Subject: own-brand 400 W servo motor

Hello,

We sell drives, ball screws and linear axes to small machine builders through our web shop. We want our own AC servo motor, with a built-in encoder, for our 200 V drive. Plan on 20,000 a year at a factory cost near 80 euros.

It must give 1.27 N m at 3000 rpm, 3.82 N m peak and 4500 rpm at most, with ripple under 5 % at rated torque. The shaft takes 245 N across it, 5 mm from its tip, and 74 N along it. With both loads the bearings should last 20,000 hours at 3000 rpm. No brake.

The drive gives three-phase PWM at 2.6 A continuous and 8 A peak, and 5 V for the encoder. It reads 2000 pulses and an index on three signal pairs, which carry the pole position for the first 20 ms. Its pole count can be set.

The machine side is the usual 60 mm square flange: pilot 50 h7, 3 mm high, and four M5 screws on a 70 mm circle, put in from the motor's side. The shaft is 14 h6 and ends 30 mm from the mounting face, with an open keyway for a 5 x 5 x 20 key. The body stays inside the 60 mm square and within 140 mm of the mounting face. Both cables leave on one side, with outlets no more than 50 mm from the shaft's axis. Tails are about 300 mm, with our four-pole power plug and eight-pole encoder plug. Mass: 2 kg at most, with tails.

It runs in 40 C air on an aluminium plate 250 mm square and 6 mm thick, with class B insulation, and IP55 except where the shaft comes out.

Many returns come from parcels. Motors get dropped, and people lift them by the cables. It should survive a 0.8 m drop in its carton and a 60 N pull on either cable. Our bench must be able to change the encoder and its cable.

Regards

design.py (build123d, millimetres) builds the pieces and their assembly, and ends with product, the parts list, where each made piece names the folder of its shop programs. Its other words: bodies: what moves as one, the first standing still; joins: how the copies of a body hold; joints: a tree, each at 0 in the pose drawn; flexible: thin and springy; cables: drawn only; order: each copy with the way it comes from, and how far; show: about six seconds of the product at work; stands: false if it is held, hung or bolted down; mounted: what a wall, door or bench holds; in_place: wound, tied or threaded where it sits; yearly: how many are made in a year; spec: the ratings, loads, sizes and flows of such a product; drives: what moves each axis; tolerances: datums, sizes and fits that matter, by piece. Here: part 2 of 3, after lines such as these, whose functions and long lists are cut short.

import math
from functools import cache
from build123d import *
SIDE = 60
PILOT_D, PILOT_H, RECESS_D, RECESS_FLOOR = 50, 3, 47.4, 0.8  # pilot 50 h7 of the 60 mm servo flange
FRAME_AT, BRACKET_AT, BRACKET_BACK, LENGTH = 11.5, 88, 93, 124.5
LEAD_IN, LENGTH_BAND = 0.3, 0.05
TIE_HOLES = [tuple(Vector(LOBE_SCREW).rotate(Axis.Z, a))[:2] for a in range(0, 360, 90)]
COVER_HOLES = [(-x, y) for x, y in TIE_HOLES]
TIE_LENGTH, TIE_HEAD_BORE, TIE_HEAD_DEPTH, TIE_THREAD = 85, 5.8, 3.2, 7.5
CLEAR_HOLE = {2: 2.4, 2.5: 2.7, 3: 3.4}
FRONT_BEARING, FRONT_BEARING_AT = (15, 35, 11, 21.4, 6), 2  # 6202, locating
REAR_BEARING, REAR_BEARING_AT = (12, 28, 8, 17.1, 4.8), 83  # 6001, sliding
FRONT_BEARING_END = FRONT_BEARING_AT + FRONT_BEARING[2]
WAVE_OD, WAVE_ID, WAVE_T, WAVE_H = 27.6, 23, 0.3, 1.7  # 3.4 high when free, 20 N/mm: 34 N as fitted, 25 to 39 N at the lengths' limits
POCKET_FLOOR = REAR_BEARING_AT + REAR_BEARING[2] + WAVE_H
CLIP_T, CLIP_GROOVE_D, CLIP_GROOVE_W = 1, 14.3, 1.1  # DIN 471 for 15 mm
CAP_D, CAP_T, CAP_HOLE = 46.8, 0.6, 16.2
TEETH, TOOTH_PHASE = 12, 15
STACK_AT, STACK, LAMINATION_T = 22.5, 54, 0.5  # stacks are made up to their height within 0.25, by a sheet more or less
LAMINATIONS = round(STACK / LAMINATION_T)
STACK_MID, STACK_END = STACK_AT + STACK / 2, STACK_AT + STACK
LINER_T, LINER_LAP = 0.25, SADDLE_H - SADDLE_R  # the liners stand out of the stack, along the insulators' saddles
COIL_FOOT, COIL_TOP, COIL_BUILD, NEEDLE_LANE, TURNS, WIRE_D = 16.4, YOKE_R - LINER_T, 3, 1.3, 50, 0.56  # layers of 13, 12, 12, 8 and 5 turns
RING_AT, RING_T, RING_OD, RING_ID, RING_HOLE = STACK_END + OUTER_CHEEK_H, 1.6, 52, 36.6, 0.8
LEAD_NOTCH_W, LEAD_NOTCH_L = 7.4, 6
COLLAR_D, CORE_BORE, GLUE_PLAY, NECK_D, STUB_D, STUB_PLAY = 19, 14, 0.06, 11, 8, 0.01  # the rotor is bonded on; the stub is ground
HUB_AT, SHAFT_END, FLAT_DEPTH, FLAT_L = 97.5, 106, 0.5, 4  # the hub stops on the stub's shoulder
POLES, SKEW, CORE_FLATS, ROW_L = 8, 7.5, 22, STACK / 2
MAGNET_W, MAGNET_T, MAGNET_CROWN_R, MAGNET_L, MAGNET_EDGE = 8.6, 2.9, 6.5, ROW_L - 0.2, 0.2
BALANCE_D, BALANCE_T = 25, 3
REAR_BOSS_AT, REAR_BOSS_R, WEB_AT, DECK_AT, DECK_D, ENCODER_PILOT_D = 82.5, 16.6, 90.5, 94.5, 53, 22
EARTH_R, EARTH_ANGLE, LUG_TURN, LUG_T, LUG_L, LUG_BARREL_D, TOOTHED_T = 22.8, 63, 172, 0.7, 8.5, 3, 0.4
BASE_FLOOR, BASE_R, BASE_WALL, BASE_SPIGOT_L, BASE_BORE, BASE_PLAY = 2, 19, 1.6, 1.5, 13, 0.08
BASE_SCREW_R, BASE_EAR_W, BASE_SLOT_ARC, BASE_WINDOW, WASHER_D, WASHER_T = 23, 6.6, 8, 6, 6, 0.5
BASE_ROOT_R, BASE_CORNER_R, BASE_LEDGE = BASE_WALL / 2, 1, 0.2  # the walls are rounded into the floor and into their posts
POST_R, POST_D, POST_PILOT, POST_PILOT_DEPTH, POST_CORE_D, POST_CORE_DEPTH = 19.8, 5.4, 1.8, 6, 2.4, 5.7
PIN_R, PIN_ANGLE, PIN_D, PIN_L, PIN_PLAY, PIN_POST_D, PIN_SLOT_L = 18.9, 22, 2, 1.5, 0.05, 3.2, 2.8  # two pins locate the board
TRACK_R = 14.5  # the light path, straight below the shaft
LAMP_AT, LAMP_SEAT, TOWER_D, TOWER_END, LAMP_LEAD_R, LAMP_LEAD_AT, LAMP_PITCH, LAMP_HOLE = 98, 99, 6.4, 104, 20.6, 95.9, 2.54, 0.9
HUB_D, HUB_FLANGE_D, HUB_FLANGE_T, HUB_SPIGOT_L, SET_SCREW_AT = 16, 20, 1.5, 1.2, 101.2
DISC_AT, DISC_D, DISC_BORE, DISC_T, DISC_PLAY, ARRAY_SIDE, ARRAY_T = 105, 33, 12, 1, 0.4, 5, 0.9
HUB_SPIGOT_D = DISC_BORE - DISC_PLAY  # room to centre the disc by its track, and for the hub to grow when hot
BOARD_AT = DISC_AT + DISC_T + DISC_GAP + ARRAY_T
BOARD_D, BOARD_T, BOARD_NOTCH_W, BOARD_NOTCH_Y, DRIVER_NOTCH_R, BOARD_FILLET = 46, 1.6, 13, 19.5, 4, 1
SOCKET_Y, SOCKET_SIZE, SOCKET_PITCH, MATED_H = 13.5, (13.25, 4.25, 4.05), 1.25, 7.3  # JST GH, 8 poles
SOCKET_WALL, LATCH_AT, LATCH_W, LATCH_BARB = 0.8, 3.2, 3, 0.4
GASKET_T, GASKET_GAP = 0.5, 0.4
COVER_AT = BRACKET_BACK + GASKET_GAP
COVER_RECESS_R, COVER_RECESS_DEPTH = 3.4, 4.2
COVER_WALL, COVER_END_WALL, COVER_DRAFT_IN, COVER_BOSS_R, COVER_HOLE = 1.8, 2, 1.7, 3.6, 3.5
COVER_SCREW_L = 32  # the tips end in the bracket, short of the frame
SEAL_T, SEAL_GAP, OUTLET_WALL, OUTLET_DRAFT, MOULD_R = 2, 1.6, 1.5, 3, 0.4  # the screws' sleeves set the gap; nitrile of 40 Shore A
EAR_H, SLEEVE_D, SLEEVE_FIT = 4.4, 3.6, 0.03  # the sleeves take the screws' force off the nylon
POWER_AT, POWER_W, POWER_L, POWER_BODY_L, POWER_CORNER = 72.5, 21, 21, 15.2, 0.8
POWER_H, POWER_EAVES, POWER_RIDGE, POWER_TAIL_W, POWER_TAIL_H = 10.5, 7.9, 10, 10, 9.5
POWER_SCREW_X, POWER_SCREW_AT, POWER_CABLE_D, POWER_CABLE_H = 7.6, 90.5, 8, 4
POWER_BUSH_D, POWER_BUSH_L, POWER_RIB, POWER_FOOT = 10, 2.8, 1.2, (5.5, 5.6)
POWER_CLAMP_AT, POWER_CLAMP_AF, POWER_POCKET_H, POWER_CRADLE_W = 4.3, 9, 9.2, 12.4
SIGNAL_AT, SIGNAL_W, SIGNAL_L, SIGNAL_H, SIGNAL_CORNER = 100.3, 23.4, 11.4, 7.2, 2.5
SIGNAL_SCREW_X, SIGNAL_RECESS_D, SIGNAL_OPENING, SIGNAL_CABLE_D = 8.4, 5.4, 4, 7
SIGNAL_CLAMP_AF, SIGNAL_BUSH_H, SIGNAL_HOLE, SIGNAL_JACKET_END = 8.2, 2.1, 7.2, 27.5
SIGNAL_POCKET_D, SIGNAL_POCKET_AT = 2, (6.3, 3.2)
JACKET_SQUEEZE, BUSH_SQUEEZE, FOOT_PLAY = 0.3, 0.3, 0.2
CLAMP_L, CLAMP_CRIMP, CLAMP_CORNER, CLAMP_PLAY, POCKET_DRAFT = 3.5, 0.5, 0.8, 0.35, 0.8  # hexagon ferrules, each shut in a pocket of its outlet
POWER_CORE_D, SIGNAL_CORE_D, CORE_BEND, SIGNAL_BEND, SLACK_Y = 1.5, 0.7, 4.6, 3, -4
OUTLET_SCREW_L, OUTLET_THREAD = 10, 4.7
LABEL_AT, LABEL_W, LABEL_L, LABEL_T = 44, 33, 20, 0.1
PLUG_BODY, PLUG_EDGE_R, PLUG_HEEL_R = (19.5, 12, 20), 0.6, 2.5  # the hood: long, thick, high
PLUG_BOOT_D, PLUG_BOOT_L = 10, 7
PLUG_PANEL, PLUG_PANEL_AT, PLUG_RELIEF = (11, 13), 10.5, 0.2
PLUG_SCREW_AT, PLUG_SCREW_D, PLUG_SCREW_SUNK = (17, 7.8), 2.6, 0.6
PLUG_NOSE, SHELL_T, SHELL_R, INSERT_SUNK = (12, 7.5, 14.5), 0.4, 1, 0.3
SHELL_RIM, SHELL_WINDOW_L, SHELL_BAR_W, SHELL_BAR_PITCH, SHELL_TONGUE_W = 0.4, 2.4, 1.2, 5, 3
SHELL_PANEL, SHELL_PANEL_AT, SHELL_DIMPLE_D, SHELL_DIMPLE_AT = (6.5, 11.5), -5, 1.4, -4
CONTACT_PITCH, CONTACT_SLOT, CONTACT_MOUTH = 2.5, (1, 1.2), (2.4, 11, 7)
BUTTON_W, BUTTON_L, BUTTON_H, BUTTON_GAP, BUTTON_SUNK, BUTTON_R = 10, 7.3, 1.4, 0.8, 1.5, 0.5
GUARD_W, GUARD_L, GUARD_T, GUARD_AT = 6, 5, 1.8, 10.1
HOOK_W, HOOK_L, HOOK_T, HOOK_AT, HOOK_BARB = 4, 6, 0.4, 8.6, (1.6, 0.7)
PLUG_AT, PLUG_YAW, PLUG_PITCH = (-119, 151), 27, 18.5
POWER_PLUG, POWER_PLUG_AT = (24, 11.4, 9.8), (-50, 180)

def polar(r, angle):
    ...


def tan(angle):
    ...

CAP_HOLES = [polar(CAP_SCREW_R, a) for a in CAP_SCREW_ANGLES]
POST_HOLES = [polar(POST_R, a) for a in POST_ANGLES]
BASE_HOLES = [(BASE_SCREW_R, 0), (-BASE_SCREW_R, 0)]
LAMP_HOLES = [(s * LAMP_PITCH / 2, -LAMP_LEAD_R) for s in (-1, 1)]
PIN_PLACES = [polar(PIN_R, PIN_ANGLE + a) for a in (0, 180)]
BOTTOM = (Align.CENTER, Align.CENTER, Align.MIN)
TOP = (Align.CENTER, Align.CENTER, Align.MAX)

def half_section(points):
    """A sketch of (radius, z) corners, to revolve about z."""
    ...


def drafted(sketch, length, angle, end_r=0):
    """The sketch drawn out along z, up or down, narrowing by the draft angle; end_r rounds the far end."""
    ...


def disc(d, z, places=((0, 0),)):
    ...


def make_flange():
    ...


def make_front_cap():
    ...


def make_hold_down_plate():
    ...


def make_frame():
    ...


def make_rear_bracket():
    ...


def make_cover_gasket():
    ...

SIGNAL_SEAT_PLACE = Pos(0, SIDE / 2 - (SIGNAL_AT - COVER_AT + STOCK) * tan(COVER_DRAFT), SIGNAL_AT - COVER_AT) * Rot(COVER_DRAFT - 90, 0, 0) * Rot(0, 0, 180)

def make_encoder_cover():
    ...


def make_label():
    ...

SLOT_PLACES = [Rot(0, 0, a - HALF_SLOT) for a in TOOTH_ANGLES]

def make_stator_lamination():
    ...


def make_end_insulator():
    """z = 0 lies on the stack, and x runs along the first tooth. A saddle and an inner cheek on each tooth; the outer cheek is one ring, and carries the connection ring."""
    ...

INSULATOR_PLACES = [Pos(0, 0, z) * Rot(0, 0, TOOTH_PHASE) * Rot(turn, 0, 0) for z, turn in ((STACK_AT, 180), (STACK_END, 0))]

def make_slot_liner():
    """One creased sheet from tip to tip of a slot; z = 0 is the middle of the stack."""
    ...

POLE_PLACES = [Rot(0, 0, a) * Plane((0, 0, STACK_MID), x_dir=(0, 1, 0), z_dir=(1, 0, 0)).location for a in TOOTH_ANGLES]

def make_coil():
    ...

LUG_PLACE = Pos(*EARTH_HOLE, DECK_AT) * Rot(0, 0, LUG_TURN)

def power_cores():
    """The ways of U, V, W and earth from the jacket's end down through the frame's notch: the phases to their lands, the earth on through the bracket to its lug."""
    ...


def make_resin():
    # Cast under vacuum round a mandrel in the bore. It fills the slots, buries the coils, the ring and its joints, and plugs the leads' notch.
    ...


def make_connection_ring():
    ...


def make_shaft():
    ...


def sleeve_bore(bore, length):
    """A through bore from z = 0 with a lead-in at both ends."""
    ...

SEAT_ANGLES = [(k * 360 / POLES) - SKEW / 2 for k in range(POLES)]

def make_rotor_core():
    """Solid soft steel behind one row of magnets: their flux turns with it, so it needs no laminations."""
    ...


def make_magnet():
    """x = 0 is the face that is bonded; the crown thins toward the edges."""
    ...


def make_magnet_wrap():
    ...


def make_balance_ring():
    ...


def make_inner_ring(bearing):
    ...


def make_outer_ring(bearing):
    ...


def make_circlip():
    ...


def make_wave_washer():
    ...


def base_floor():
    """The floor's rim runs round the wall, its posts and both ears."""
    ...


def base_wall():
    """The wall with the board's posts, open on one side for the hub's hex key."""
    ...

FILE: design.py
def make_encoder_base():
    """z = 0 stands on the bracket; the slots let it turn to match the winding."""
    height, lamp, pilot_r = BOARD_AT - DECK_AT, [(0, -TRACK_R)], (ENCODER_PILOT_D - BASE_PLAY) / 2
    with BuildSketch(Plane.XY.offset(BASE_FLOOR)) as tower:  # for the lamp
        with Locations(*lamp):
            Circle(TOWER_D / 2)
            Rectangle(TOWER_D, BASE_R, align=(Align.CENTER, Align.MAX))
        Circle(BASE_R - BASE_WALL / 2, mode=Mode.INTERSECT)
    with BuildPart() as base:
        Cylinder(SIDE / 2, BASE_FLOOR, align=BOTTOM)
        add(drafted(base_wall(), height - BASE_FLOOR, 1))
        add(drafted(tower.sketch, TOWER_END - DECK_AT - BASE_FLOOR, 1))
        fillet([e for e in base.edges(Select.NEW) if (e @ 0.5).Z > BASE_FLOOR + 0.1], BASE_CORNER_R)
        fillet([e for e in base.edges().filter_by_position(Axis.Z, BASE_FLOOR - 0.01, BASE_FLOOR + 0.01) if e.length < math.pi * SIDE - 1], BASE_ROOT_R)
        add(drafted(base_floor(), height, 0.8), mode=Mode.INTERSECT)
        extrude(disc(PIN_D, height, PIN_PLACES), amount=PIN_L)
        chamfer(base.edges().group_by(Axis.Z)[-1], LEAD_IN)
        revolve(half_section([(0, 0), (pilot_r, 0), (pilot_r, LEAD_IN - BASE_SPIGOT_L), (pilot_r - LEAD_IN, -BASE_SPIGOT_L), (0, -BASE_SPIGOT_L)]), Axis.Z)
        fillet(base.edges().filter_by_position(Axis.Z, -0.01, 0.01).filter_by(lambda e: abs(e.length - 2 * math.pi * pilot_r) < 0.01), LEAD_IN)
        add(drafted(disc(ENCODER_PILOT_D - 2 * BASE_WALL, -BASE_SPIGOT_L), BASE_SPIGOT_L, 1, BASE_ROOT_R), mode=Mode.SUBTRACT)
        add(drafted(disc(BASE_BORE, BASE_FLOOR), -BASE_FLOOR, 1), mode=Mode.SUBTRACT)
        add(drafted(disc(POST_PILOT + 0.05, height, POST_HOLES), -POST_PILOT_DEPTH, 0.6), mode=Mode.SUBTRACT)
        add(drafted(disc(POST_CORE_D, 0, POST_HOLES), POST_CORE_DEPTH, 1), mode=Mode.SUBTRACT)
        add(drafted(disc(4, 0, lamp), LAMP_SEAT - DECK_AT, 0.6), mode=Mode.SUBTRACT)
        add(drafted(disc(3.15, LAMP_SEAT - DECK_AT, lamp), TOWER_END - LAMP_SEAT, 0.6), mode=Mode.SUBTRACT)
        with BuildSketch():
            with Locations(*lamp):
                Rectangle(3.4, BASE_R - TRACK_R + 1, align=(Align.CENTER, Align.MAX))  # for the lamp's leads
            for side in (0, 180):
                SlotArc(CenterArc((0, 0), BASE_SCREW_R, side - BASE_SLOT_ARC / 2, BASE_SLOT_ARC, mode=Mode.PRIVATE), CLEAR_HOLE[2.5])
        extrude(amount=BASE_FLOOR, mode=Mode.SUBTRACT)
    return base.part


def make_lamp():
    """A 3 mm infrared LED, its flange on z = 0, with its leads formed round the disc to the board."""
    low, high, out, lead = LAMP_LEAD_AT - LAMP_AT, BOARD_AT + BOARD_T + 0.8 - LAMP_AT, TRACK_R - LAMP_LEAD_R, 0.25
    with BuildPart() as lamp:
        Cylinder(1.9, 1, align=BOTTOM)
        Cylinder(1.5, 5.2, align=BOTTOM)
        fillet(lamp.edges().sort_by(Axis.Z)[-1], 1.4)
        for x, _ in LAMP_HOLES:
            with BuildSketch(Plane.YZ.offset(x)):
                Polygon((lead, 0), (-lead, 0), (-lead, low + lead), (out + lead, low + lead), (out + lead, high), (out - lead, high),
                        (out - lead, low - lead), (lead, low - lead), align=None)
            extrude(amount=lead, both=True)
    return lamp.part


HUB_SEAT = DISC_AT - HUB_AT
HUB_L = HUB_SEAT + HUB_SPIGOT_L
HUB_OUTSIDE = [(HUB_D / 2 - LEAD_IN, 0), (HUB_D / 2, LEAD_IN), (HUB_D / 2, HUB_SEAT - HUB_FLANGE_T), (HUB_FLANGE_D / 2, HUB_SEAT - HUB_FLANGE_T),
               (HUB_FLANGE_D / 2, HUB_SEAT), (HUB_SPIGOT_D / 2, HUB_SEAT), (HUB_SPIGOT_D / 2, HUB_L - LEAD_IN), (HUB_SPIGOT_D / 2 - LEAD_IN, HUB_L)]


def make_encoder_hub():
    with BuildPart() as hub:
        revolve(half_section([*HUB_OUTSIDE, *sleeve_bore(STUB_D, HUB_L)[::-1]]), Axis.Z)
        with Locations(Pos(0, 0, SET_SCREW_AT - HUB_AT) * Rot(-90, 0, 0)):
            Cylinder(3 / 2, HUB_D, align=BOTTOM, mode=Mode.SUBTRACT)  # M3
    return hub.part


def make_code_disc():
    with BuildPart() as glass:
        Cylinder(DISC_D / 2, DISC_T, align=BOTTOM)
        Hole(DISC_BORE / 2)
    return glass.part


def make_photodiode_array():
    with BuildPart() as array:
        Box(ARRAY_SIDE, ARRAY_SIDE, ARRAY_T, align=TOP)
    return array.part


def board_outline():
    with BuildSketch() as outline:
        Circle(BOARD_D / 2)
        with Locations((0, BOARD_NOTCH_Y)):
            Rectangle(BOARD_NOTCH_W, BOARD_D, align=(Align.CENTER, Align.MIN), mode=Mode.SUBTRACT)  # for the cores
        with Locations(*BASE_HOLES):
            Circle(DRIVER_NOTCH_R, mode=Mode.SUBTRACT)  # a driver reaches the base's screws
        fillet(outline.vertices(), BOARD_FILLET)
        with Locations(PIN_PLACES[0]):
            SlotOverall(PIN_SLOT_L, PIN_D + PIN_PLAY, rotation=PIN_ANGLE, mode=Mode.SUBTRACT)  # one pin clocks the board, the other centres it
    return outline.sketch


def make_encoder_board():
    with BuildPart() as board:
        extrude(board_outline(), amount=BOARD_T)
        with Locations(*POST_HOLES):
            Hole(CLEAR_HOLE[2] / 2)
        with Locations(PIN_PLACES[1]):
            Hole((PIN_D + PIN_PLAY) / 2)
        with Locations(*LAMP_HOLES):
            Hole(LAMP_HOLE / 2)
    return board.part


def socket_mouth(play=0):
    """The mouth of the board's socket, with the groove that keys it."""
    width, depth, _ = SOCKET_SIZE
    with BuildSketch(Plane.XY.offset(1)) as mouth:
        Rectangle(width - 2.5 - play, depth - 2 * SOCKET_WALL - play)
        with Locations((-width / 4, -SOCKET_WALL / 2)):
            Rectangle(1.5 - play, depth - 2 * SOCKET_WALL - play)
    return mouth.sketch


def make_board_socket():
    with BuildPart() as socket:
        Box(*SOCKET_SIZE, align=BOTTOM)
        extrude(socket_mouth(), amount=SOCKET_SIZE[2], mode=Mode.SUBTRACT)
        with Locations((0, SOCKET_SIZE[1] / 2, LATCH_AT)):
            Box(LATCH_W + 0.4, 3 * SOCKET_WALL, 1.4, align=TOP, mode=Mode.SUBTRACT)  # the latch's window
    return socket.part


def make_board_plug():
    flank = SOCKET_SIZE[1] / 2 - SOCKET_WALL - 0.05
    with BuildPart() as plug:
        extrude(socket_mouth(0.1), amount=MATED_H - 1)
        with BuildSketch(Plane.YZ):
            Polygon((flank, LATCH_AT), (flank, LATCH_AT - 1.2), (flank + LATCH_BARB, LATCH_AT), align=None)
        extrude(amount=LATCH_W / 2, both=True)
    return plug.part


# Outlets: z = 0 is the sole, which presses the seal; y runs to the rear

def footprint(width, start, end, corner):
    with BuildSketch() as sole:
        with Locations((0, (start + end) / 2)):
            RectangleRounded(width, end - start, corner)
    return sole.sketch


def roof(inset):
    """The power outlet's gable, seen from the front."""
    slope = (POWER_H - POWER_EAVES) / ((POWER_W - POWER_RIDGE) / 2)
    top, ridge = POWER_H - inset, POWER_RIDGE / 2 - inset / 4
    with BuildSketch(Plane.XZ) as gable:
        Polygon((-POWER_W, 0), (POWER_W, 0), (POWER_W, top - slope * (POWER_W - ridge)), (ridge, top), (-ridge, top), (-POWER_W, top - slope * (POWER_W - ridge)), align=None)
    return gable.sketch


def arch(y, width):
    """A doorway round the power cable."""
    flare = POWER_CABLE_H * tan(OUTLET_DRAFT)
    with BuildSketch(Plane.XZ.offset(-y)) as door:
        with BuildLine():
            Polyline((-width / 2, POWER_CABLE_H), (-width / 2 - flare, 0), (width / 2 + flare, 0), (width / 2, POWER_CABLE_H))
            ThreePointArc((width / 2, POWER_CABLE_H), (0, POWER_CABLE_H + width / 2 - 0.1), (-width / 2, POWER_CABLE_H))
        make_face()
    return door.sketch


POWER_HOLES = [(s * POWER_SCREW_X, POWER_SCREW_AT - POWER_AT) for s in (-1, 1)]
SIGNAL_HOLES = [(s * SIGNAL_SCREW_X, 0) for s in (-1, 1)]


POWER_FEET = [(s * (POWER_W - POWER_FOOT[0]) / 2, POWER_L - POWER_FOOT[1] / 2) for s in (-1, 1)]
POCKET_AT, POCKET_END = POWER_CLAMP_AT - CLAMP_PLAY / 2, POWER_CLAMP_AT + CLAMP_L + CLAMP_PLAY / 2


def hexagon(across_flats, z=0, corner=CLAMP_CORNER):
    """Two of its flats face along y."""
    with BuildSketch(Plane.XY.offset(z)) as outline:
        RegularPolygon(across_flats / 2, 6, major_radius=False)
        fillet(outline.vertices(), corner)
    return outline.sketch


def make_power_outlet():
    """The bush seals in the front wall. Behind it a cradle holds the ferrule: its ribs take pull and push, and its sides the twist."""
    inner_w, inner_end = POWER_W - 2 * OUTLET_WALL, POWER_BODY_L - OUTLET_WALL
    with BuildPart() as room:
        add(drafted(footprint(inner_w, OUTLET_WALL, inner_end, POWER_CORNER), POWER_H, OUTLET_DRAFT))
        extrude(roof(OUTLET_WALL), amount=-POWER_L, mode=Mode.INTERSECT)
        add(drafted(footprint(POWER_CRADLE_W, -OUTLET_WALL, POCKET_END + POWER_RIB, POWER_CORNER), POWER_H, -POCKET_DRAFT), mode=Mode.SUBTRACT)
        add(drafted(footprint(POWER_CLAMP_AF + CLAMP_PLAY, POCKET_AT, POCKET_END, CLAMP_PLAY), POWER_POCKET_H, POCKET_DRAFT))
        add(drafted(footprint(LEAD_NOTCH_W, POCKET_END + 2 * POWER_RIB, WEB_AT - POWER_AT + 0.5, POWER_CORNER), POWER_TAIL_H - OUTLET_WALL, OUTLET_DRAFT, MOULD_R))
        extrude(arch(0, POWER_BUSH_D), amount=POWER_RIB - POCKET_AT)
        extrude(arch(0, POWER_CABLE_D + JACKET_SQUEEZE / 2), amount=-POWER_CLAMP_AT - CLAMP_L / 2)
        extrude(arch(POWER_CLAMP_AT, POWER_CABLE_D - CLAMP_CRIMP), amount=-CLAMP_L - 2 * POWER_RIB)
    with BuildPart() as outlet:
        add(drafted(footprint(POWER_W, 0, POWER_BODY_L, POWER_CORNER), POWER_H, OUTLET_DRAFT))
        extrude(roof(0), amount=-POWER_L, mode=Mode.INTERSECT)
        add(drafted(footprint(POWER_W, 0, POWER_L, POWER_CORNER), EAR_H, OUTLET_DRAFT))
        add(drafted(footprint(POWER_TAIL_W, POCKET_END, POWER_L, POWER_CORNER), POWER_TAIL_H, OUTLET_DRAFT))
        with BuildSketch(mode=Mode.PRIVATE) as feet:
            with Locations(*POWER_FEET):
                RectangleRounded(*POWER_FOOT, POWER_CORNER)
        add(drafted(feet.sketch, -SEAL_GAP, 1))
        add(room.part, mode=Mode.SUBTRACT)
        extrude(disc(SLEEVE_D - SLEEVE_FIT, EAR_H, POWER_HOLES), amount=-EAR_H - SEAL_GAP, mode=Mode.SUBTRACT)
    return outlet.part


def make_power_seal():
    """Gasket and cable bush in one."""
    wide, long = POWER_FOOT
    with BuildPart() as seal:
        with BuildSketch(Plane.XY.offset(-SEAL_GAP)):
            add(footprint(POWER_W, 0, POWER_L, POWER_CORNER))
            add(footprint(LEAD_NOTCH_W, POCKET_AT, BRACKET_AT - POWER_AT + FOOT_PLAY, POWER_CORNER), mode=Mode.SUBTRACT)
            with Locations(*[(x + math.copysign(wide / 2 - FOOT_PLAY, x), y + long / 2 - FOOT_PLAY) for x, y in POWER_FEET]):
                RectangleRounded(2 * wide, 2 * long, POWER_CORNER, mode=Mode.SUBTRACT)  # for the outlet's feet
        extrude(amount=SEAL_T)
        extrude(arch(0.2, POWER_BUSH_D + BUSH_SQUEEZE), amount=0.2 - POWER_BUSH_L)
        with Locations(Pos(0, 0, POWER_CABLE_H) * Rot(-90, 0, 0)):
            Cylinder((POWER_CABLE_D - JACKET_SQUEEZE) / 2, POWER_CLAMP_AT, align=BOTTOM, mode=Mode.SUBTRACT)
    return seal.part


def make_encoder_outlet():
    """The ferrule lies in the hexagon pocket, between the roof and the bush, which stands on the cover."""
    with BuildPart() as outlet:
        add(drafted(footprint(SIGNAL_W, -SIGNAL_L / 2, SIGNAL_L / 2, SIGNAL_CORNER), SIGNAL_H, 1))
        fillet(outlet.edges().group_by(Axis.Z)[-1], 0.5)
        with BuildSketch(Plane.XY.offset(EAR_H), mode=Mode.PRIVATE) as recesses:
            with PolarLocations(SIGNAL_SCREW_X, 2):
                Circle(SIGNAL_RECESS_D / 2)
                Rectangle(SIGNAL_RECESS_D, SIGNAL_OPENING, align=(Align.MIN, Align.CENTER))
        add(drafted(recesses.sketch, SIGNAL_H, -1), mode=Mode.SUBTRACT)
        add(drafted(hexagon(SIGNAL_CLAMP_AF + CLAMP_PLAY), SIGNAL_H - OUTLET_WALL, POCKET_DRAFT), mode=Mode.SUBTRACT)
        pockets = [(a * SIGNAL_POCKET_AT[0], b * SIGNAL_POCKET_AT[1]) for a in (-1, 1) for b in (-1, 1)]
        add(drafted(disc(SIGNAL_POCKET_D, 0, pockets), EAR_H - OUTLET_WALL, 1, MOULD_R), mode=Mode.SUBTRACT)
        add(drafted(disc(SIGNAL_HOLE, SIGNAL_H), -OUTLET_WALL, -1), mode=Mode.SUBTRACT)
        extrude(disc(SLEEVE_D - SLEEVE_FIT, 0, SIGNAL_HOLES), amount=EAR_H, mode=Mode.SUBTRACT)
    return outlet.part


def make_encoder_seal():
    """Gasket and cable bush in one; the outlet's pocket squeezes the bush onto the cable."""
    with BuildPart() as seal:
        with BuildSketch(Plane.XY.offset(-SEAL_GAP)):
            add(footprint(SIGNAL_W, -SIGNAL_L / 2, SIGNAL_L / 2, SIGNAL_CORNER))
            with Locations(*SIGNAL_HOLES):
                Circle((SLEEVE_D + FOOT_PLAY) / 2, mode=Mode.SUBTRACT)
        extrude(amount=SEAL_T)
        add(drafted(hexagon(SIGNAL_CLAMP_AF + CLAMP_PLAY + BUSH_SQUEEZE), SIGNAL_BUSH_H, POCKET_DRAFT, MOULD_R))
        Hole((SIGNAL_CABLE_D - JACKET_SQUEEZE) / 2)
    return seal.part


def make_cable_clamp(cable_d, across_flats):
    """A ferrule, crimped to a hexagon into the jacket."""
    with BuildPart() as clamp:
        extrude(hexagon(across_flats), amount=CLAMP_L)
        Hole((cable_d - CLAMP_CRIMP) / 2)
    return clamp.part


def make_screw_sleeve():
    with BuildPart() as sleeve:
        Cylinder(SLEEVE_D / 2, EAR_H + SEAL_GAP, align=TOP)
        Hole(CLEAR_HOLE[2.5] / 2)
    return sleeve.part


# Plugs: x runs from the nose to the cable

PLUG_SCREWS = [(PLUG_SCREW_AT[0], s * PLUG_SCREW_AT[1]) for s in (-1, 1)]


def make_encoder_plug():
    """The hood, with a pocket for a latch in each narrow side and a round boot for the cable."""
    length, thick, high = PLUG_BODY
    with BuildPart() as hood:
        with BuildSketch(Plane.XZ) as flank:
            Rectangle(length, high, align=(Align.MIN, Align.CENTER))
            fillet(flank.vertices().group_by(Axis.X)[-1], PLUG_HEEL_R)
        extrude(amount=thick / 2, both=True)
        fillet([e for e in hood.edges() if abs(abs(e.center().Y) - thick / 2) < 0.01 and e.center().X > 0.01], PLUG_EDGE_R)
        with BuildSketch(Plane.YZ.offset(length)):
            Circle(PLUG_BOOT_D / 2)
        extrude(amount=PLUG_BOOT_L)
        fillet(hood.edges().sort_by(Axis.X)[-1], PLUG_EDGE_R)
        with Locations(*[(0, 0, s * high / 2) for s in (-1, 1)]):
            Box(BUTTON_L + BUTTON_GAP, BUTTON_W + 2 * PLUG_RELIEF, 2 * BUTTON_SUNK, align=(Align.MIN, Align.CENTER, Align.CENTER), mode=Mode.SUBTRACT)
        with BuildSketch(Plane.XZ.offset(thick / 2), Plane.XZ.offset(-thick / 2)):
            with Locations((PLUG_PANEL_AT, 0)):
                RectangleRounded(*PLUG_PANEL, 1)  # grip panels
        extrude(amount=PLUG_RELIEF, both=True, mode=Mode.SUBTRACT)
        with BuildSketch(Plane.XZ.offset(thick / 2)):
            with Locations(*PLUG_SCREWS):
                Circle(PLUG_SCREW_D / 2 + PLUG_RELIEF)  # the seats of the hood's screws
        extrude(amount=-PLUG_SCREW_SUNK - PLUG_SCREW_D / 2, mode=Mode.SUBTRACT)
    return hood.part


def make_plug_latch():
    """A thumb button on its root, with a tapered guard that reaches forward over the shell's hook."""
    side = PLUG_BODY[2] / 2
    floor, crown = side - BUTTON_SUNK, side + BUTTON_H
    with BuildPart() as latch:
        with BuildSketch(Plane.XZ) as button:
            Polygon((0, floor), (BUTTON_L / 2, floor), (BUTTON_L, side - BUTTON_R), (BUTTON_L, crown - BUTTON_R / 2), (BUTTON_L / 4, crown), (0, crown - BUTTON_H / 2), align=None)
            fillet(button.vertices().filter_by_position(Axis.Y, side, crown), BUTTON_R)
        extrude(amount=BUTTON_W / 2, both=True)
        with BuildSketch(Plane.XZ) as guard:
            Polygon((0, GUARD_AT - BUTTON_R), (BUTTON_L / 4, GUARD_AT), (BUTTON_L / 4, crown - BUTTON_R), (GUARD_T / 2 - GUARD_L, GUARD_AT + GUARD_T),
                    (-GUARD_L, GUARD_AT + GUARD_T / 2), (-GUARD_L, GUARD_AT), align=None)
            fillet(guard.vertices().filter_by_position(Axis.X, -GUARD_L, -GUARD_L / 2), BUTTON_R)
        extrude(amount=GUARD_W / 2, both=True)
    return latch.part


def make_plug_shell():
    """The shield, closed round the insert up to its mouth, with a row of windows in each flank and a barbed spring hook over each narrow side."""
    length, thick, high = PLUG_NOSE
    with BuildPart() as shell:
        with BuildSketch(Plane.YZ):
            RectangleRounded(thick, high, SHELL_R)
            RectangleRounded(thick - 2 * SHELL_T, high - 2 * SHELL_T, SHELL_R - SHELL_T, mode=Mode.SUBTRACT)
        extrude(amount=-length)
        with BuildSketch(Plane.YZ.offset(SHELL_RIM - length)):
            Rectangle(thick + 1, high + 1)
            Rectangle(SHELL_TONGUE_W, high + 1, mode=Mode.SUBTRACT)
            with GridLocations(0, SHELL_BAR_PITCH, 1, 3):
                Rectangle(thick + 1, SHELL_BAR_W, mode=Mode.SUBTRACT)
        extrude(amount=SHELL_WINDOW_L, mode=Mode.SUBTRACT)
        with BuildSketch(Plane.XZ.offset(thick / 2), Plane.XZ.offset(-thick / 2)):
            with Locations((SHELL_PANEL_AT, 0)):
                RectangleRounded(*SHELL_PANEL, SHELL_R)  # embossed flanks, each with a dimple
            with Locations((SHELL_DIMPLE_AT, 0)):
                Circle(SHELL_DIMPLE_D / 2, mode=Mode.SUBTRACT)
        extrude(amount=SHELL_T / 3, both=True, mode=Mode.SUBTRACT)
        barb_l, barb_h = HOOK_BARB
        with BuildSketch(Plane.XZ):
            Polygon((0, high / 2), (0, HOOK_AT), (-HOOK_L, HOOK_AT + HOOK_T), (-HOOK_L, HOOK_AT), (barb_l - HOOK_L, HOOK_AT - barb_h), (barb_l - HOOK_L, HOOK_AT),
                    (-HOOK_T, HOOK_AT - HOOK_T), (-HOOK_T, high / 2), align=None)
            mirror(about=Plane.XZ)
        extrude(amount=HOOK_W / 2, both=True)
    return shell.part


def make_plug_insert():
    """It ends just inside the shell; four contacts lie along each side of its mouth."""
    length, thick, high = PLUG_NOSE
    wide, tall, deep = CONTACT_MOUTH
    with BuildPart() as insert:
        with BuildSketch(Plane.YZ):
            RectangleRounded(thick - 2 * SHELL_T, high - 2 * SHELL_T, SHELL_R - SHELL_T)
        extrude(amount=INSERT_SUNK - length)
        with BuildSketch(Plane.YZ.offset(INSERT_SUNK - length)):
            Rectangle(wide, tall)
            with GridLocations(wide + CONTACT_SLOT[0], CONTACT_PITCH, 2, 4):
                Rectangle(*CONTACT_SLOT)
        extrude(amount=deep, mode=Mode.SUBTRACT)
    return insert.part


def make_plug_screw():
    with BuildPart() as screw:
        Cylinder(PLUG_SCREW_D / 2, PLUG_SCREW_D / 2, align=BOTTOM)
        fillet(screw.edges().sort_by(Axis.Z)[-1], PLUG_EDGE_R)
        with BuildSketch(Plane.XY.offset(PLUG_SCREW_D / 2)):
            with PolarLocations(0, 2, angular_range=180):
                Rectangle(PLUG_SCREW_D / 2, 2 * PLUG_RELIEF)
        extrude(amount=-PLUG_EDGE_R, mode=Mode.SUBTRACT)
    return screw.part


def make_power_plug():
    length, wide, high = POWER_PLUG
    with BuildPart() as plug:
        Box(length, wide, high, align=(Align.MAX, Align.CENTER, Align.MIN))
        with BuildSketch(Plane.YZ.offset(-length)):
            with Locations((0, high / 2)):
                with GridLocations(4.2, 4.2, 2, 2):
                    Rectangle(3.7, 3.7)  # 4.2 mm pitch, two by two
        extrude(amount=10, mode=Mode.SUBTRACT)
        with Locations((4 - length, 0, high)):
            Box(3, 3.4, 1.4, align=BOTTOM)  # catch
    return plug.part


# Fasteners

PAN_HEADS = {2: (4, 1.6), 2.2: (4.2, 1.8), 2.5: (5, 2.1), 3: (5.6, 2.4)}  # across, high


def make_pan_screw(d, length):
    across, high = PAN_HEADS[d]
    with BuildPart() as screw:
        Cylinder(across / 2, high, align=BOTTOM)
        fillet(screw.edges().sort_by(Axis.Z)[-1], 0.5 * high)
        with BuildSketch(Plane.XY.offset(high)):
            Rectangle(0.55 * across, 0.14 * across)
            Rectangle(0.14 * across, 0.55 * across)
        extrude(amount=-0.6 * high, mode=Mode.SUBTRACT)
        Cylinder(d / 2, length, align=TOP)
    return screw.part


def make_tie_screw():
    with BuildPart() as screw:
        Cylinder(5.5 / 2, 3, align=BOTTOM)
        with BuildSketch(Plane.XY.offset(3)):
            RegularPolygon(2.5 / 2, 6, major_radius=False)
        extrude(amount=-1.6, mode=Mode.SUBTRACT)
        Cylinder(3 / 2, TIE_LENGTH, align=TOP)
    return screw.part


def make_set_screw():
    with BuildPart() as screw:
        Cylinder(3 / 2, 4, align=TOP)
        with BuildSketch():
            RegularPolygon(1.5 / 2, 6, major_radius=False)
        extrude(amount=-1.2, mode=Mode.SUBTRACT)
    return screw.part


def make_washer():
    with BuildPart() as washer:
        Cylinder(WASHER_D / 2, WASHER_T, align=BOTTOM)
        Hole(CLEAR_HOLE[2.5] / 2)
    return washer.part


def make_toothed_washer():
    with BuildPart() as washer:
        Cylinder(3, TOOTHED_T, align=BOTTOM)
        Hole(1.6)
        with PolarLocations(3, 8):
            Box(1.6, 0.8, 1, mode=Mode.SUBTRACT)
    return washer.part


def make_earth_lug():
    with BuildPart() as lug:
        with BuildSketch():
            Circle(2.75)
            Rectangle(LUG_L, 2.4, align=(Align.MIN, Align.CENTER))
            Circle(1.6, mode=Mode.SUBTRACT)
        extrude(amount=LUG_T)
        with BuildSketch(Plane.YZ.offset(LUG_L)):
            with Locations((0, LUG_BARREL_D / 2)):
                Circle(LUG_BARREL_D / 2)
        extrude(amount=-4)  # the crimped barrel
    return lug.part


MOTOR = Plane((0, 0, SIDE / 2), x_dir=(-1, 0, 0), z_dir=(0, 1, 0)).location
FORWARD = Rot(180, 0, 0)


def at(z, x=0, y=0):
    return MOTOR * Pos(x, y, z)


TOOTH_PLACES = [MOTOR * place for place in POLE_PLACES]
MAGNET_ANGLES = [(row, row * SKEW + a) for row in range(2) for a in SEAT_ANGLES]
CORE_PLACES = [at(STACK_AT), at(STACK_END) * Rot(0, 180, 0)]
HUB_PLACE = at(HUB_AT) * Rot(0, 0, -90)
POWER_PLACE = Pos(0, POWER_AT, SIDE + SEAL_GAP)
SIGNAL_PLACE = at(COVER_AT) * SIGNAL_SEAT_PLACE * Pos(0, 0, SEAL_GAP)
POWER_CLAMP_PLACE = POWER_PLACE * Pos(0, POWER_CLAMP_AT, POWER_CABLE_H) * Rot(-90, 0, 90)
SIGNAL_CLAMP_PLACE = SIGNAL_PLACE * Pos(0, 0, SIGNAL_H - OUTLET_WALL - CLAMP_L)
SLEEVE_PLACES = [place * Pos(x, y, EAR_H) for place, holes in ((POWER_PLACE, POWER_HOLES), (SIGNAL_PLACE, SIGNAL_HOLES)) for x, y in holes]
EARTH_PLACE = MOTOR * LUG_PLACE
PLUG_LIFT = polar(PLUG_BODY[0] - PLUG_HEEL_R, PLUG_PITCH)[1] + polar(PLUG_BODY[2] / 2 - PLUG_HEEL_R, PLUG_PITCH)[0] + PLUG_HEEL_R
PLUG_PLACE = Pos(*PLUG_AT, PLUG_LIFT) * Rot(0, 0, PLUG_YAW) * Rot(0, PLUG_PITCH, 0)
PLUG_SCREW_PLACES = [PLUG_PLACE * Pos(x, PLUG_SCREW_SUNK + (PLUG_SCREW_D - PLUG_BODY[1]) / 2, z) * Rot(90, 0, 0) for x, z in PLUG_SCREWS]

if __name__ == "__main__":
    stator_lamination, rotor_core, end_insulator, coil = make_stator_lamination(), make_rotor_core(), make_end_insulator(), make_coil()
    slot_liner, magnet, balance_ring, tie_screw, washer = make_slot_liner(), make_magnet(), make_balance_ring(), make_tie_screw(), make_washer()
    cap_screw, cover_screw, outlet_screw = make_pan_screw(2, 16), make_pan_screw(3, COVER_SCREW_L), make_pan_screw(2.5, OUTLET_SCREW_L)
    base_screw, board_screw, screw_sleeve = make_pan_screw(2.5, 6), make_pan_screw(2.2, 6.5), make_screw_sleeve()
    plug_latch, plug_screw = make_plug_latch(), make_plug_screw()
    assembly = Compound(children=[
        MOTOR * make_flange(),  # Flange-1

        at(RECESS_FLOOR) * make_front_cap(),  # Front cap-1
        *[at(RECESS_FLOOR - CAP_T, x, y) * FORWARD * cap_screw for x, y in CAP_HOLES],  # Cap screw, thread lock
        at(FRONT_BEARING_END) * make_hold_down_plate(),  # Hold-down plate-1
        at(FRONT_BEARING_AT) * make_outer_ring(FRONT_BEARING),  # Front bearing outer ring-1
        at(FRONT_BEARING_AT) * make_inner_ring(FRONT_BEARING),  # Front bearing inner ring-1
        at(FRONT_BEARING_AT - CLIP_T) * make_circlip(),  # Circlip-1
        MOTOR * make_shaft(),  # Shaft-1
        *[place * rotor_core for place in CORE_PLACES],  # Rotor core
        *[at(STACK_AT + (row + 0.5) * ROW_L) * Rot(0, 0, a) * Pos(CORE_FLATS / 2, 0, 0) * magnet for row, a in MAGNET_ANGLES],  # Magnet
        at(STACK_AT) * make_magnet_wrap(),  # Magnet wrap-1
        *[at(z) * balance_ring for z in (STACK_AT - BALANCE_T, STACK_END)],  # Balance ring
        at(REAR_BEARING_AT) * make_outer_ring(REAR_BEARING),  # Rear bearing outer ring-1
        at(REAR_BEARING_AT) * make_inner_ring(REAR_BEARING),  # Rear bearing inner ring-1
        at(POCKET_FLOOR - WAVE_H) * make_wave_washer(),  # Wave washer-1
        MOTOR * make_frame(),  # Frame-1
        *[at(STACK_AT + k * LAMINATION_T) * stator_lamination for k in range(LAMINATIONS)],  # Stator lamination
        *[MOTOR * place * end_insulator for place in INSULATOR_PLACES],  # End insulator
        *[at(STACK_MID) * place * slot_liner for place in SLOT_PLACES],  # Slot liner
        *[place * coil for place in TOOTH_PLACES],  # Coil
        MOTOR * make_resin(),  # Stator resin-1
        at(RING_AT) * make_connection_ring(),  # Connection ring-1
        MOTOR * make_rear_bracket(),  # Rear bracket-1
        *[at(BRACKET_BACK - TIE_HEAD_DEPTH, x, y) * tie_screw for x, y in TIE_HOLES],  # Tie screw
        EARTH_PLACE * make_toothed_washer(),  # Toothed washer-1
        EARTH_PLACE * Pos(0, 0, TOOTHED_T) * make_earth_lug(),  # Earth lug-1
        EARTH_PLACE * Pos(0, 0, TOOTHED_T + LUG_T) * make_pan_screw(3, 5),  # Earth screw-1
        at(DECK_AT) * make_encoder_base(),  # Encoder base-1
        *[at(DECK_AT + BASE_FLOOR, x, y) * washer for x, y in BASE_HOLES],  # Base washer
        *[at(DECK_AT + BASE_FLOOR + WASHER_T, x, y) * base_screw for x, y in BASE_HOLES],  # Base screw
        at(LAMP_AT, 0, -TRACK_R) * make_lamp(),  # Encoder lamp-1
        HUB_PLACE * make_encoder_hub(),  # Encoder hub-1
        at(SET_SCREW_AT, STUB_D / 2 - FLAT_DEPTH + 4) * Rot(0, 90, 0) * make_set_screw(),  # Hub set screw, thread lock-1
        at(DISC_AT) * make_code_disc(),  # Code disc-1
        at(BOARD_AT, 0, -TRACK_R) * make_photodiode_array(),  # Photodiode array-1
        at(BOARD_AT) * make_encoder_board(),  # Encoder board-1
        *[at(BOARD_AT + BOARD_T, x, y) * board_screw for x, y in POST_HOLES],  # Board screw
        at(BOARD_AT + BOARD_T, 0, SOCKET_Y) * make_board_socket(),  # Board socket-1
        at(BOARD_AT + BOARD_T, 0, SOCKET_Y) * make_board_plug(),  # Board plug-1
        at(BRACKET_BACK - (GASKET_T - GASKET_GAP) / 2) * make_cover_gasket(),  # Cover gasket-1
        at(COVER_AT) * make_encoder_cover(),  # Encoder cover-1
        *[at(LENGTH - COVER_RECESS_DEPTH, x, y) * cover_screw for x, y in COVER_HOLES],  # Cover screw
        POWER_PLACE * make_power_seal(),  # Power outlet seal-1
        POWER_CLAMP_PLACE * make_cable_clamp(POWER_CABLE_D, POWER_CLAMP_AF),  # Power cable clamp-1
        POWER_PLACE * make_power_outlet(),  # Power outlet-1
        SIGNAL_CLAMP_PLACE * make_cable_clamp(SIGNAL_CABLE_D, SIGNAL_CLAMP_AF),  # Encoder cable clamp-1
        SIGNAL_PLACE * make_encoder_seal(),  # Encoder outlet seal-1
        SIGNAL_PLACE * make_encoder_outlet(),  # Encoder outlet-1
        *[place * screw_sleeve for place in SLEEVE_PLACES],  # Screw sleeve
        *[place * outlet_screw for place in SLEEVE_PLACES],  # Outlet screw
        Pos(0, LABEL_AT, SIDE) * make_label(),  # Label-1
        PLUG_PLACE * make_encoder_plug(),  # Encoder plug-1
        PLUG_PLACE * make_plug_shell(),  # Encoder plug shell-1
        PLUG_PLACE * make_plug_insert(),  # Encoder plug insert-1
        *[PLUG_PLACE * Rot(a, 0, 0) * plug_latch for a in (0, 180)],  # Encoder plug latch
        *[place * plug_screw for place in PLUG_SCREW_PLACES],  # Encoder plug screw
        Pos(*POWER_PLUG_AT, 0) * make_power_plug(),  # Power plug-1
    ])


def spot(place, x=0, y=0, z=0):
    return [round(v, 2) for v in (place * Pos(x, y, z)).position]


def cable(d, finish, points, first, last):
    """A cable on the housing through these points; first lists its directions at the first of them, last is that at its end."""
    between = [Vector(b) - Vector(a) for a, b in zip(points, points[2:])]
    ways = [*first, *between[len(first) - 1:], last]
    return {"d": d, "finish": finish, "through": [["housing", list(p), [round(v, 3) for v in Vector(w).normalized()]] for p, w in zip(points, ways)]}


def heading(place, x=0, y=0, z=0):
    return (place * Pos(x, y, z)).position - place.position


def power_core(way, finish):
    """One core along its straights and arcs, which lie in the motor's frame."""
    stations = [(way[0], 0), *[(edge, t) for edge in way for t in ((0.5, 1) if edge.length > CORE_BEND else (1,)) if edge.length > POWER_CORE_D / 3]]
    ways = [heading(MOTOR, *(edge % t)) for edge, t in stations]
    return cable(POWER_CORE_D, finish, [spot(MOTOR, *(edge @ t)) for edge, t in stations], ways[:-1], ways[-1])


def signal_core(k, finish):
    """One core from the jacket's end in the cover, past the board's notch and into its plug; the loop lets it be plugged in with the cover off."""
    x, start, top = (k - 3.5) * SOCKET_PITCH, SIGNAL_JACKET_END, BOARD_AT + BOARD_T + MATED_H
    lane, roof_z, bend = start - SIGNAL_BEND - 1, LENGTH - COVER_END_WALL - SIGNAL_CORE_D, SIGNAL_BEND
    points = [((k - 3.5) * SIGNAL_CORE_D, start, SIGNAL_AT), (0.7 * x, lane, SIGNAL_AT + bend + 1), (x, lane, roof_z - bend), (x, lane - bend, roof_z),
              (x, SLACK_Y, roof_z), (x, SLACK_Y - bend, roof_z - bend), (x, SLACK_Y, roof_z - 2 * bend), (x, SOCKET_Y - bend, top + bend), (x, SOCKET_Y, top)]
    return cable(SIGNAL_CORE_D, finish, [spot(MOTOR, *p) for p in points], [DOWN, BACK, BACK, DOWN, DOWN, FRONT, UP, UP], FRONT)


def copies(name, count):
    return [f"{name}-{k + 1}" for k in range(count)]


def put(names, way, travel):
    return {"put": [names] if isinstance(names, str) else names, "from": [round(v, 4) for v in way], "travel": travel}


def stacked(names):
    return [{"put": names[:1]}, *[put(name, BACK, 2) for name in names[1:]]]


def lengths(*faces):
    """Close bands on turned faces, each given as (radius, z), that set the wave washer's height or the disc's gap."""
    return [{"at": [r, 0, z], "place": LENGTH_BAND} for r, z in faces]


FRONT, BACK, UP, DOWN = (0, -1, 0), (0, 1, 0), (0, 0, 1), (0, 0, -1)
STATOR_SHEETS, CORES = copies("Stator lamination", LAMINATIONS), copies("Rotor core", 2)
INSULATORS, LINERS, COILS, MAGNETS = copies("End insulator", 2), copies("Slot liner", TEETH), copies("Coil", TEETH), copies("Magnet", 2 * POLES)
SLEEVES, SIGNAL_UP = copies("Screw sleeve", 4), heading(SIGNAL_PLACE, z=1)
POWER_RUN = [(2, 63.5, 67.5), (7, 57, 73.5), (14, 55.5, 81.5), (21.5, 59.5, 89), (28.5, 70, 93.5), (37, 84, 93), (51, 95, 85.5), (63, 103, 72), (70, 111, 56),
             (69.5, 121, 39), (62.5, 132.5, 25), (51, 144, 14.5), (35.5, 153.5, 7.5), (18, 162, 5), (-15, 174, 4)]
SIGNAL_RUN = [(3, 99, 77), (11, 96.5, 81.5), (22, 95, 79), (34, 97, 70), (45, 101.5, 55.5), (56, 106, 39), (65.5, 111.5, 21), (65.5, 117.5, 11.5),
              (60, 124, 5.5), (46, 132, 3.5), (25, 139.5, 3.5), (-14, 152, 3.5), (-46, 164, 3.5), (-72, 168.5, 3.5)]
ENCODER_PLUG = "encoder plug, 8 poles, shielded, latching, 1 A"

product = {
    "name": "AC servo motor 400 W, 60 mm flange",
    "yearly": 20000,
    "pieces": {
        "Flange": {"folder": "flange", "material": "aluminium A380", "finish": "aluminium"},
        "Front cap": {"folder": "front_cap", "material": "steel DC01", "finish": "black paint"},
        "Hold-down plate": {"folder": "hold_down_plate", "material": "structural steel S355", "finish": "zinc steel"},
        "Frame": {"folder": "frame", "material": "aluminium 6063-T6", "finish": "gloss black paint"},
        "Rear bracket": {"folder": "rear_bracket", "material": "aluminium A380", "finish": "aluminium"},
        "Encoder cover": {"folder": "encoder_cover", "material": "aluminium A380", "finish": "aluminium"},
        "Cover gasket": {"folder": "cover_gasket", "material": "rubber NBR", "finish": "black rubber"},
        "Label": {"folder": "label", "material": "PET", "finish": "white plastic"},
        "Stator lamination": {"folder": "stator_lamination", "material": "electrical steel M400-50A", "finish": "steel"},
        "End insulator": {"folder": "end_insulator", "material": "PBT-GF30 V0", "finish": "white plastic"},
        # Only the paper is bought; the inserting machine cuts and creases it
        "Slot liner": {"bought": f"aramid insulating paper {LINER_T} mm, from the roll", "material": "aramid paper", "finish": "#e8dcb0 plastic", "grams": 0.4},
        "Coil": {"bought": f"enamelled copper wire {WIRE_D} mm, grade 2, wound to a coil of {TURNS} turns", "material": "copper", "finish": "copper", "grams": 15},
        "Stator resin": {"bought": "potting resin, filled epoxy, class F, 1 W/mK", "material": "epoxy", "finish": "black plastic", "grams": 39},
        "Connection ring": {"folder": "connection_ring", "material": "FR4", "finish": "green plastic"},
        "Shaft": {"folder": "shaft", "material": "steel C45", "finish": "steel"},
        "Rotor core": {"folder": "rotor_core", "material": "cold-heading steel C10C", "finish": "steel"},
        "Magnet": {"bought": f"neodymium magnet N48SH, crowned segment {MAGNET_L} x {MAGNET_W} x {MAGNET_T}", "material": "neodymium", "finish": "nickel", "grams": 4.1},
        "Magnet wrap": {"bought": "glass banding tape 0.2 mm, epoxy prepreg", "material": "glass-epoxy", "finish": "#c8b060 plastic", "grams": 1.7},
        "Balance ring": {"folder": "balance_ring", "material": "brass C360", "finish": "brass"},
        "Front bearing outer ring": {"bought": "BEARING 6202"},
        "Front bearing inner ring": {"bought": "BEARING 6202"},
        "Rear bearing outer ring": {"bought": "BEARING 6001"},
        "Rear bearing inner ring": {"bought": "BEARING 6001"},
        "Circlip": {"bought": "shaft circlip DIN 471 15 x 1, groove 14.3 x 1.1", "material": "spring steel", "finish": "blackened spring steel", "grams": 0.718},
        "Wave washer": {"bought": "wave spring washer for bearing 6001, 27.6 x 23 x 0.3, 40 N", "material": "spring steel", "finish": "bright steel", "grams": 0.431, "flexible": True},
        "Encoder base": {"folder": "encoder_base", "material": "PPS-GF40", "finish": "black plastic"},
        "Encoder hub": {"folder": "encoder_hub", "material": "aluminium 6061-T6", "finish": "aluminium"},
        "Encoder board": {"folder": "encoder_board", "material": "FR4", "finish": "green plastic"},
        "Code disc": {"bought": f"encoder code disc 33 mm, chrome on glass, 2000 lines, index and 8-pole tracks, bore {DISC_BORE} within 0.1 of their centre",
                      "material": "glass", "finish": "clear", "grams": 1.9},
        "Photodiode array": {"bought": "phased photodiode array iC-PT3320, 5 V, QFN32", "material": "epoxy", "finish": "black plastic", "grams": 0.07},
        "Encoder lamp": {"bought": "infrared LED 3 mm, 850 nm, 50 mA, collimated, formed leads, rated to 105 C", "material": "epoxy", "finish": "clear", "grams": 0.2},
        "Board socket": {"bought": "board connector JST GH, 8 poles, 1 A, rated to 105 C", "material": "PA6", "finish": "white plastic", "grams": 0.3},
        "Board plug": {"bought": "crimp plug JST GHR-08V, 8 poles, 1 A, rated to 105 C", "material": "PA6", "finish": "white plastic", "grams": 0.2},
        "Power outlet": {"folder": "power_outlet", "material": "PA6-GF30 V0", "finish": "black plastic"},
        "Encoder outlet": {"folder": "encoder_outlet", "material": "PA6-GF30 V0", "finish": "black plastic"},
        "Power outlet seal": {"folder": "power_seal", "material": "rubber NBR", "finish": "black rubber"},
        "Encoder outlet seal": {"folder": "encoder_seal", "material": "rubber NBR", "finish": "black rubber"},
        "Power cable clamp": {"bought": f"strain relief ferrule for {POWER_CABLE_D} mm cable, hexagon crimp", "material": "brass", "finish": "tin", "grams": 0.77},
        "Encoder cable clamp": {"bought": f"strain relief ferrule for {SIGNAL_CABLE_D} mm cable, hexagon crimp", "material": "brass", "finish": "tin", "grams": 0.74},
        "Screw sleeve": {"bought": f"compression limiter for M2.5, knurled, {SLEEVE_D} x {EAR_H + SEAL_GAP:g}", "material": "brass", "finish": "nickel", "grams": 0.23},
        "Encoder plug": {"bought": ENCODER_PLUG, "material": "PBT", "finish": "#9a9f9a plastic", "grams": 8},
        "Encoder plug shell": {"bought": ENCODER_PLUG, "material": "steel", "finish": "nickel", "grams": 1.5},
        "Encoder plug insert": {"bought": ENCODER_PLUG, "material": "PBT", "finish": "black plastic", "grams": 1.5},
        "Encoder plug latch": {"bought": ENCODER_PLUG, "material": "PBT", "finish": "#b4b9b4 plastic", "grams": 0.3},
        "Encoder plug screw": {"bought": ENCODER_PLUG, "material": "steel", "finish": "blackened steel", "grams": 0.05},
        "Power plug": {"bought": "power plug, 4 poles, 4.2 mm pitch, keyed, 600 V 9 A", "material": "PA6", "finish": "white plastic", "grams": 4},
        "Earth lug": {"bought": "crimp ring terminal M3, bare, 0.5-1.5 mm2", "material": "copper", "finish": "tin", "grams": 0.5},
        "Toothed washer": {"bought": "toothed lock washer DIN 6797 A 3.2", "material": "spring steel", "finish": "zinc steel", "grams": 0.05},
        # Every machine screw but the earth screw goes in with locking compound, which also seals the threads that pass through a wall.
        # Torques in N m: cap 0.12, tie 0.9, cover 0.5 (a fifth off the gasket), earth 0.6, outlet and base 0.3.
        "Cap screw, thread lock": {"bought": "ISO7045 M2x16", "finish": "blackened steel"},
        "Tie screw": {"bought": f"motor through bolt M3 x {TIE_LENGTH}, socket head, class 10.9, pre-coated with thread lock", "material": "steel", "finish": "blackened steel",
                      "grams": 5.2, "threads": [{"male": True, "d": 3, "pitch": 0.5, "from": [0, 0, 18 - TIE_LENGTH], "to": [0, 0, -TIE_LENGTH]}]},
        "Cover screw": {"bought": f"ISO7045 M3x{COVER_SCREW_L}"},
        "Earth screw": {"bought": "ISO7045 M3x5"},
        "Outlet screw": {"bought": f"ISO7045 M2.5x{OUTLET_SCREW_L}"},
        "Base screw": {"bought": "ISO7045 M2.5x6"},
        "Base washer": {"bought": "ISO7089 M2.5"},
        "Board screw": {"bought": "TAPPING 2.2x6.5"},
        "Hub set screw, thread lock": {"bought": "ISO4026 M3x4"},
    },
    "bodies": {
        "housing": ["Flange-1"],
        "rotor": ["Shaft-1", *CORES, *MAGNETS, "Magnet wrap-1", *copies("Balance ring", 2), "Front bearing inner ring-1", "Rear bearing inner ring-1",
                  "Circlip-1", "Encoder hub-1", "Hub set screw, thread lock-1", "Code disc-1"],
    },
    # Heat-cured epoxy for 180 C bonds the cores and balance rings to the shaft, and each magnet with its whole back to its seat.
    # The stator is shrunk into the frame, which is heated to 180 C, and not pressed
    # The frame's end faces and the earth lead's window take liquid gasket, which seals and holds nothing
    # The power outlet's feet bear behind its screws, which so hold its front down on the seal with a quarter of their preload.
    # Sealant on both faces of that seal and the resin in the leads' notch are further barriers
    "joins": [
        *[[a, b, "glue"] for a, b in zip(STATOR_SHEETS, STATOR_SHEETS[1:])],
        *[[name, "Frame-1", "press"] for name in STATOR_SHEETS],
        *[[name, "Stator resin-1", "glue"] for name in (*INSULATORS, *LINERS, *COILS, STATOR_SHEETS[0], "Connection ring-1", "Frame-1")],
        *[[name, "Connection ring-1", "solder"] for name in COILS],
        *[[name, "Shaft-1", "press"] for name in ("Front bearing inner ring-1", "Rear bearing inner ring-1")],
        *[[name, "Shaft-1", "glue"] for name in (*CORES, *copies("Balance ring", 2))],
        *[[name, CORES[row], "glue"] for name, (row, _) in zip(MAGNETS, MAGNET_ANGLES)],
        *[["Magnet wrap-1", name, "glue"] for name in MAGNETS],
        ["Circlip-1", "Shaft-1", "snap"],
        ["Code disc-1", "Encoder hub-1", "glue"],
        ["Encoder lamp-1", "Encoder base-1", "glue"],
        *[[name, "Encoder board-1", "solder"] for name in ("Encoder lamp-1", "Photodiode array-1", "Board socket-1")],
        ["Board plug-1", "Board socket-1", "snap"],
        *[[name, outlet, "press"] for name, outlet in zip(SLEEVES, 2 * ["Power outlet-1"] + 2 * ["Encoder outlet-1"])],
        *[["Power outlet seal-1", name, "glue"] for name in ("Frame-1", "Power outlet-1")],
        ["Label-1", "Frame-1", "glue"],
    ],
    "joints": [{"name": "shaft", "type": "hinge", "on": "housing", "moves": "rotor", "at": spot(MOTOR), "axis": list(FRONT)}],
    # 3000 rpm rated, 4500 rpm at most. Four coils to a phase, 1.9 ohm, in star: the rated torque takes 2.4 A (9.7 A/mm2, 43 W in the hot copper),
    # with 3 % of ripple, and the peak 7.8 A.
    "drives": [{"joint": "shaft", "by": ["Coil-1", "Magnet-1"], "rated": 1.27, "peak": 3.82, "speed": 27000, "brake": False}],
    # Motor rail: the servo drive's three-phase PWM output, 200 V class, 2.6 A rated and 8 A peak; by the power plug and four cores of 0.5 mm2
    #   to the connection ring (U red, V white, W blue) and the earth lug (green-yellow).
    # Encoder rail: the drive's 5 V, 0.15 A; by the encoder plug and eight cores to the board's plug (5 V, 0 V and the pairs A, B and Z).
    # Both jackets and the encoder's cores are rated to 105 C; the power cores, which lie in the stator's resin, to 150 C.
    # The fuses, the stop button, the contactor and the overload trip are the drive's; the motor has no brake, fan or thermistor.
    "cables": [
        cable(POWER_CABLE_D, "black rubber", [spot(POWER_CLAMP_PLACE, z=CLAMP_L), spot(POWER_PLACE, 0, 0, POWER_CABLE_H), *POWER_RUN,
                                              (*POWER_PLUG_AT, POWER_PLUG[2] / 2)], [FRONT, FRONT], (-1, 0, 0)),
        *[power_core(way, f"{colour} plastic") for way, colour in zip(power_cores(), ("red", "white", "blue", "#9acd32"))],
        cable(SIGNAL_CABLE_D, "black rubber", [spot(at(SIGNAL_AT, 0, SIGNAL_JACKET_END)), spot(SIGNAL_PLACE, 0, 0, SIGNAL_H), *SIGNAL_RUN,
                                               spot(PLUG_PLACE, PLUG_BODY[0] + PLUG_BOOT_L)], [SIGNAL_UP, SIGNAL_UP], heading(PLUG_PLACE, -1)),
        *[signal_core(k, f"{colour} plastic") for k, colour in enumerate(("red", "black", "blue", "grey", "green", "brown", "yellow", "orange"))],
    ],
    # Seals, outlets, ferrules and plugs are threaded or crimped on their cables before these go in
    "order": [
        # The magnets are bonded unmagnetised, and a comb centres them on their flats while the glue cures.
        # The wrapped rotor is balanced by drilling its rings.
        # Each bearing is pressed on by its inner ring, with the shaft's other end on the anvil.
        {"group": "rotor", "steps": [
            {"put": ["Shaft-1"]}, put("Balance ring-1", BACK, 90), put(CORES[0], BACK, 90), put(CORES[1], BACK, 60), put("Balance ring-2", BACK, 30),
            *[put(name, heading(MOTOR, *polar(1, a)), 5) for name, (_, a) in zip(MAGNETS, MAGNET_ANGLES)], {"put": ["Magnet wrap-1"], "in_place": "wound"},
            put(["Rear bearing outer ring-1", "Rear bearing inner ring-1"], BACK, 25),
            put(["Front bearing outer ring-1", "Front bearing inner ring-1"], FRONT, 45), put("Circlip-1", FRONT, 35)]},
        {"group": "stator", "steps": [
            *stacked(STATOR_SHEETS), put(LINERS, BACK, 60), put(INSULATORS[0], FRONT, 8), put(INSULATORS[1], BACK, 8),
            *[{"put": [name], "in_place": "wound"} for name in COILS],
            # The coil ends and the cable's three phase cores are soldered into the open ring, and surge tested.
            put("Connection ring-1", BACK, 5), put("Frame-1", FRONT, 75),
            # The potting fixture holds the four cores in the notch; the earth core stands straight up out of the resin, with its lug on.
            {"put": ["Stator resin-1"], "in_place": "poured"}]},
        # Grease holds the wave washer in its pocket.
        {"group": "bracket", "steps": [{"put": ["Rear bracket-1"]}, put("Wave washer-1", FRONT, 12)]},
        {"group": "base", "steps": [{"put": ["Encoder base-1"]}, put("Encoder lamp-1", FRONT, 20)]},
        # The hub turns on a mandrel with its set screw tight. Under a microscope the disc is clocked to the screw and pushed, within its play,
        # until its track runs true within 0.01; then light cures the elastic glue, which lies on the hub's flange only.
        {"group": "disc", "steps": [{"put": ["Encoder hub-1"]}, put("Code disc-1", BACK, 5)]},
        {"group": "board", "steps": [{"put": ["Encoder board-1"]}, put("Photodiode array-1", FRONT, 5), put("Board socket-1", BACK, 5)]},
        {"group": "power outlet", "steps": [{"put": ["Power outlet-1"]}, put(SLEEVES[:2], UP, 12)]},
        {"group": "encoder outlet", "steps": [{"put": ["Encoder outlet-1"]}, put(SLEEVES[2:], SIGNAL_UP, 12)]},
        # The flange lies face down, and the plate passes over the rotor. The rotor is magnetised once the cap's screws hold the plate;
        # a fixture then guides the stator over the rear bearing and the magnets.
        {"put": ["Flange-1"]},
        put("@rotor", BACK, 50), put("Hold-down plate-1", BACK, 95), put("Front cap-1", FRONT, 35), put(copies("Cap screw, thread lock", 3), FRONT, 20),
        put("@stator", BACK, 100),
        # No wire hangs on the bracket: the earth lug comes up through its window, and is then bent over and screwed down from behind.
        put("@bracket", BACK, 25), put(copies("Tie screw", 4), BACK, 90),
        put("Toothed washer-1", BACK, 10), put("Earth lug-1", BACK, 10), put("Earth screw-1", BACK, 15),
        put("Power outlet seal-1", UP, 5), put("Power cable clamp-1", UP, 12), put("@power outlet", UP, 15), put(["Outlet screw-1", "Outlet screw-2"], UP, 18),
        # The hub is pushed home on its shoulder. The base turns in its slots until the pole signal matches the winding, and is then locked.
        put("@base", BACK, 15), put("@disc", BACK, 15), put("Hub set screw, thread lock-1", heading(MOTOR, 1), 30),
        put(copies("Base washer", 2), BACK, 15), put(copies("Base screw", 2), BACK, 20),
        put("@board", BACK, 6), put(copies("Board screw", 4), BACK, 10), put("Board plug-1", BACK, 6),
        put("Cover gasket-1", BACK, 30), put("Encoder cover-1", BACK, 30), put(copies("Cover screw", 4), BACK, 42),
        put("Encoder outlet seal-1", SIGNAL_UP, 5), put("Encoder cable clamp-1", SIGNAL_UP, 8), put("@encoder outlet", SIGNAL_UP, 12),
        put(["Outlet screw-3", "Outlet screw-4"], SIGNAL_UP, 15), put("Label-1", UP, 5),
        put(["Encoder plug-1", "Encoder plug shell-1", "Encoder plug insert-1", *copies("Encoder plug latch", 2), *copies("Encoder plug screw", 2)], UP, 30),
        put("Power plug-1", UP, 15),
    ],
    "show": [{"move": {"shaft": 90}, "seconds": 0.7}, {"move": {"shaft": 180}, "seconds": 0.7}, {"move": {"shaft": 1080}, "seconds": 2.3}, {"move": {"shaft": 0}, "seconds": 2.3}],
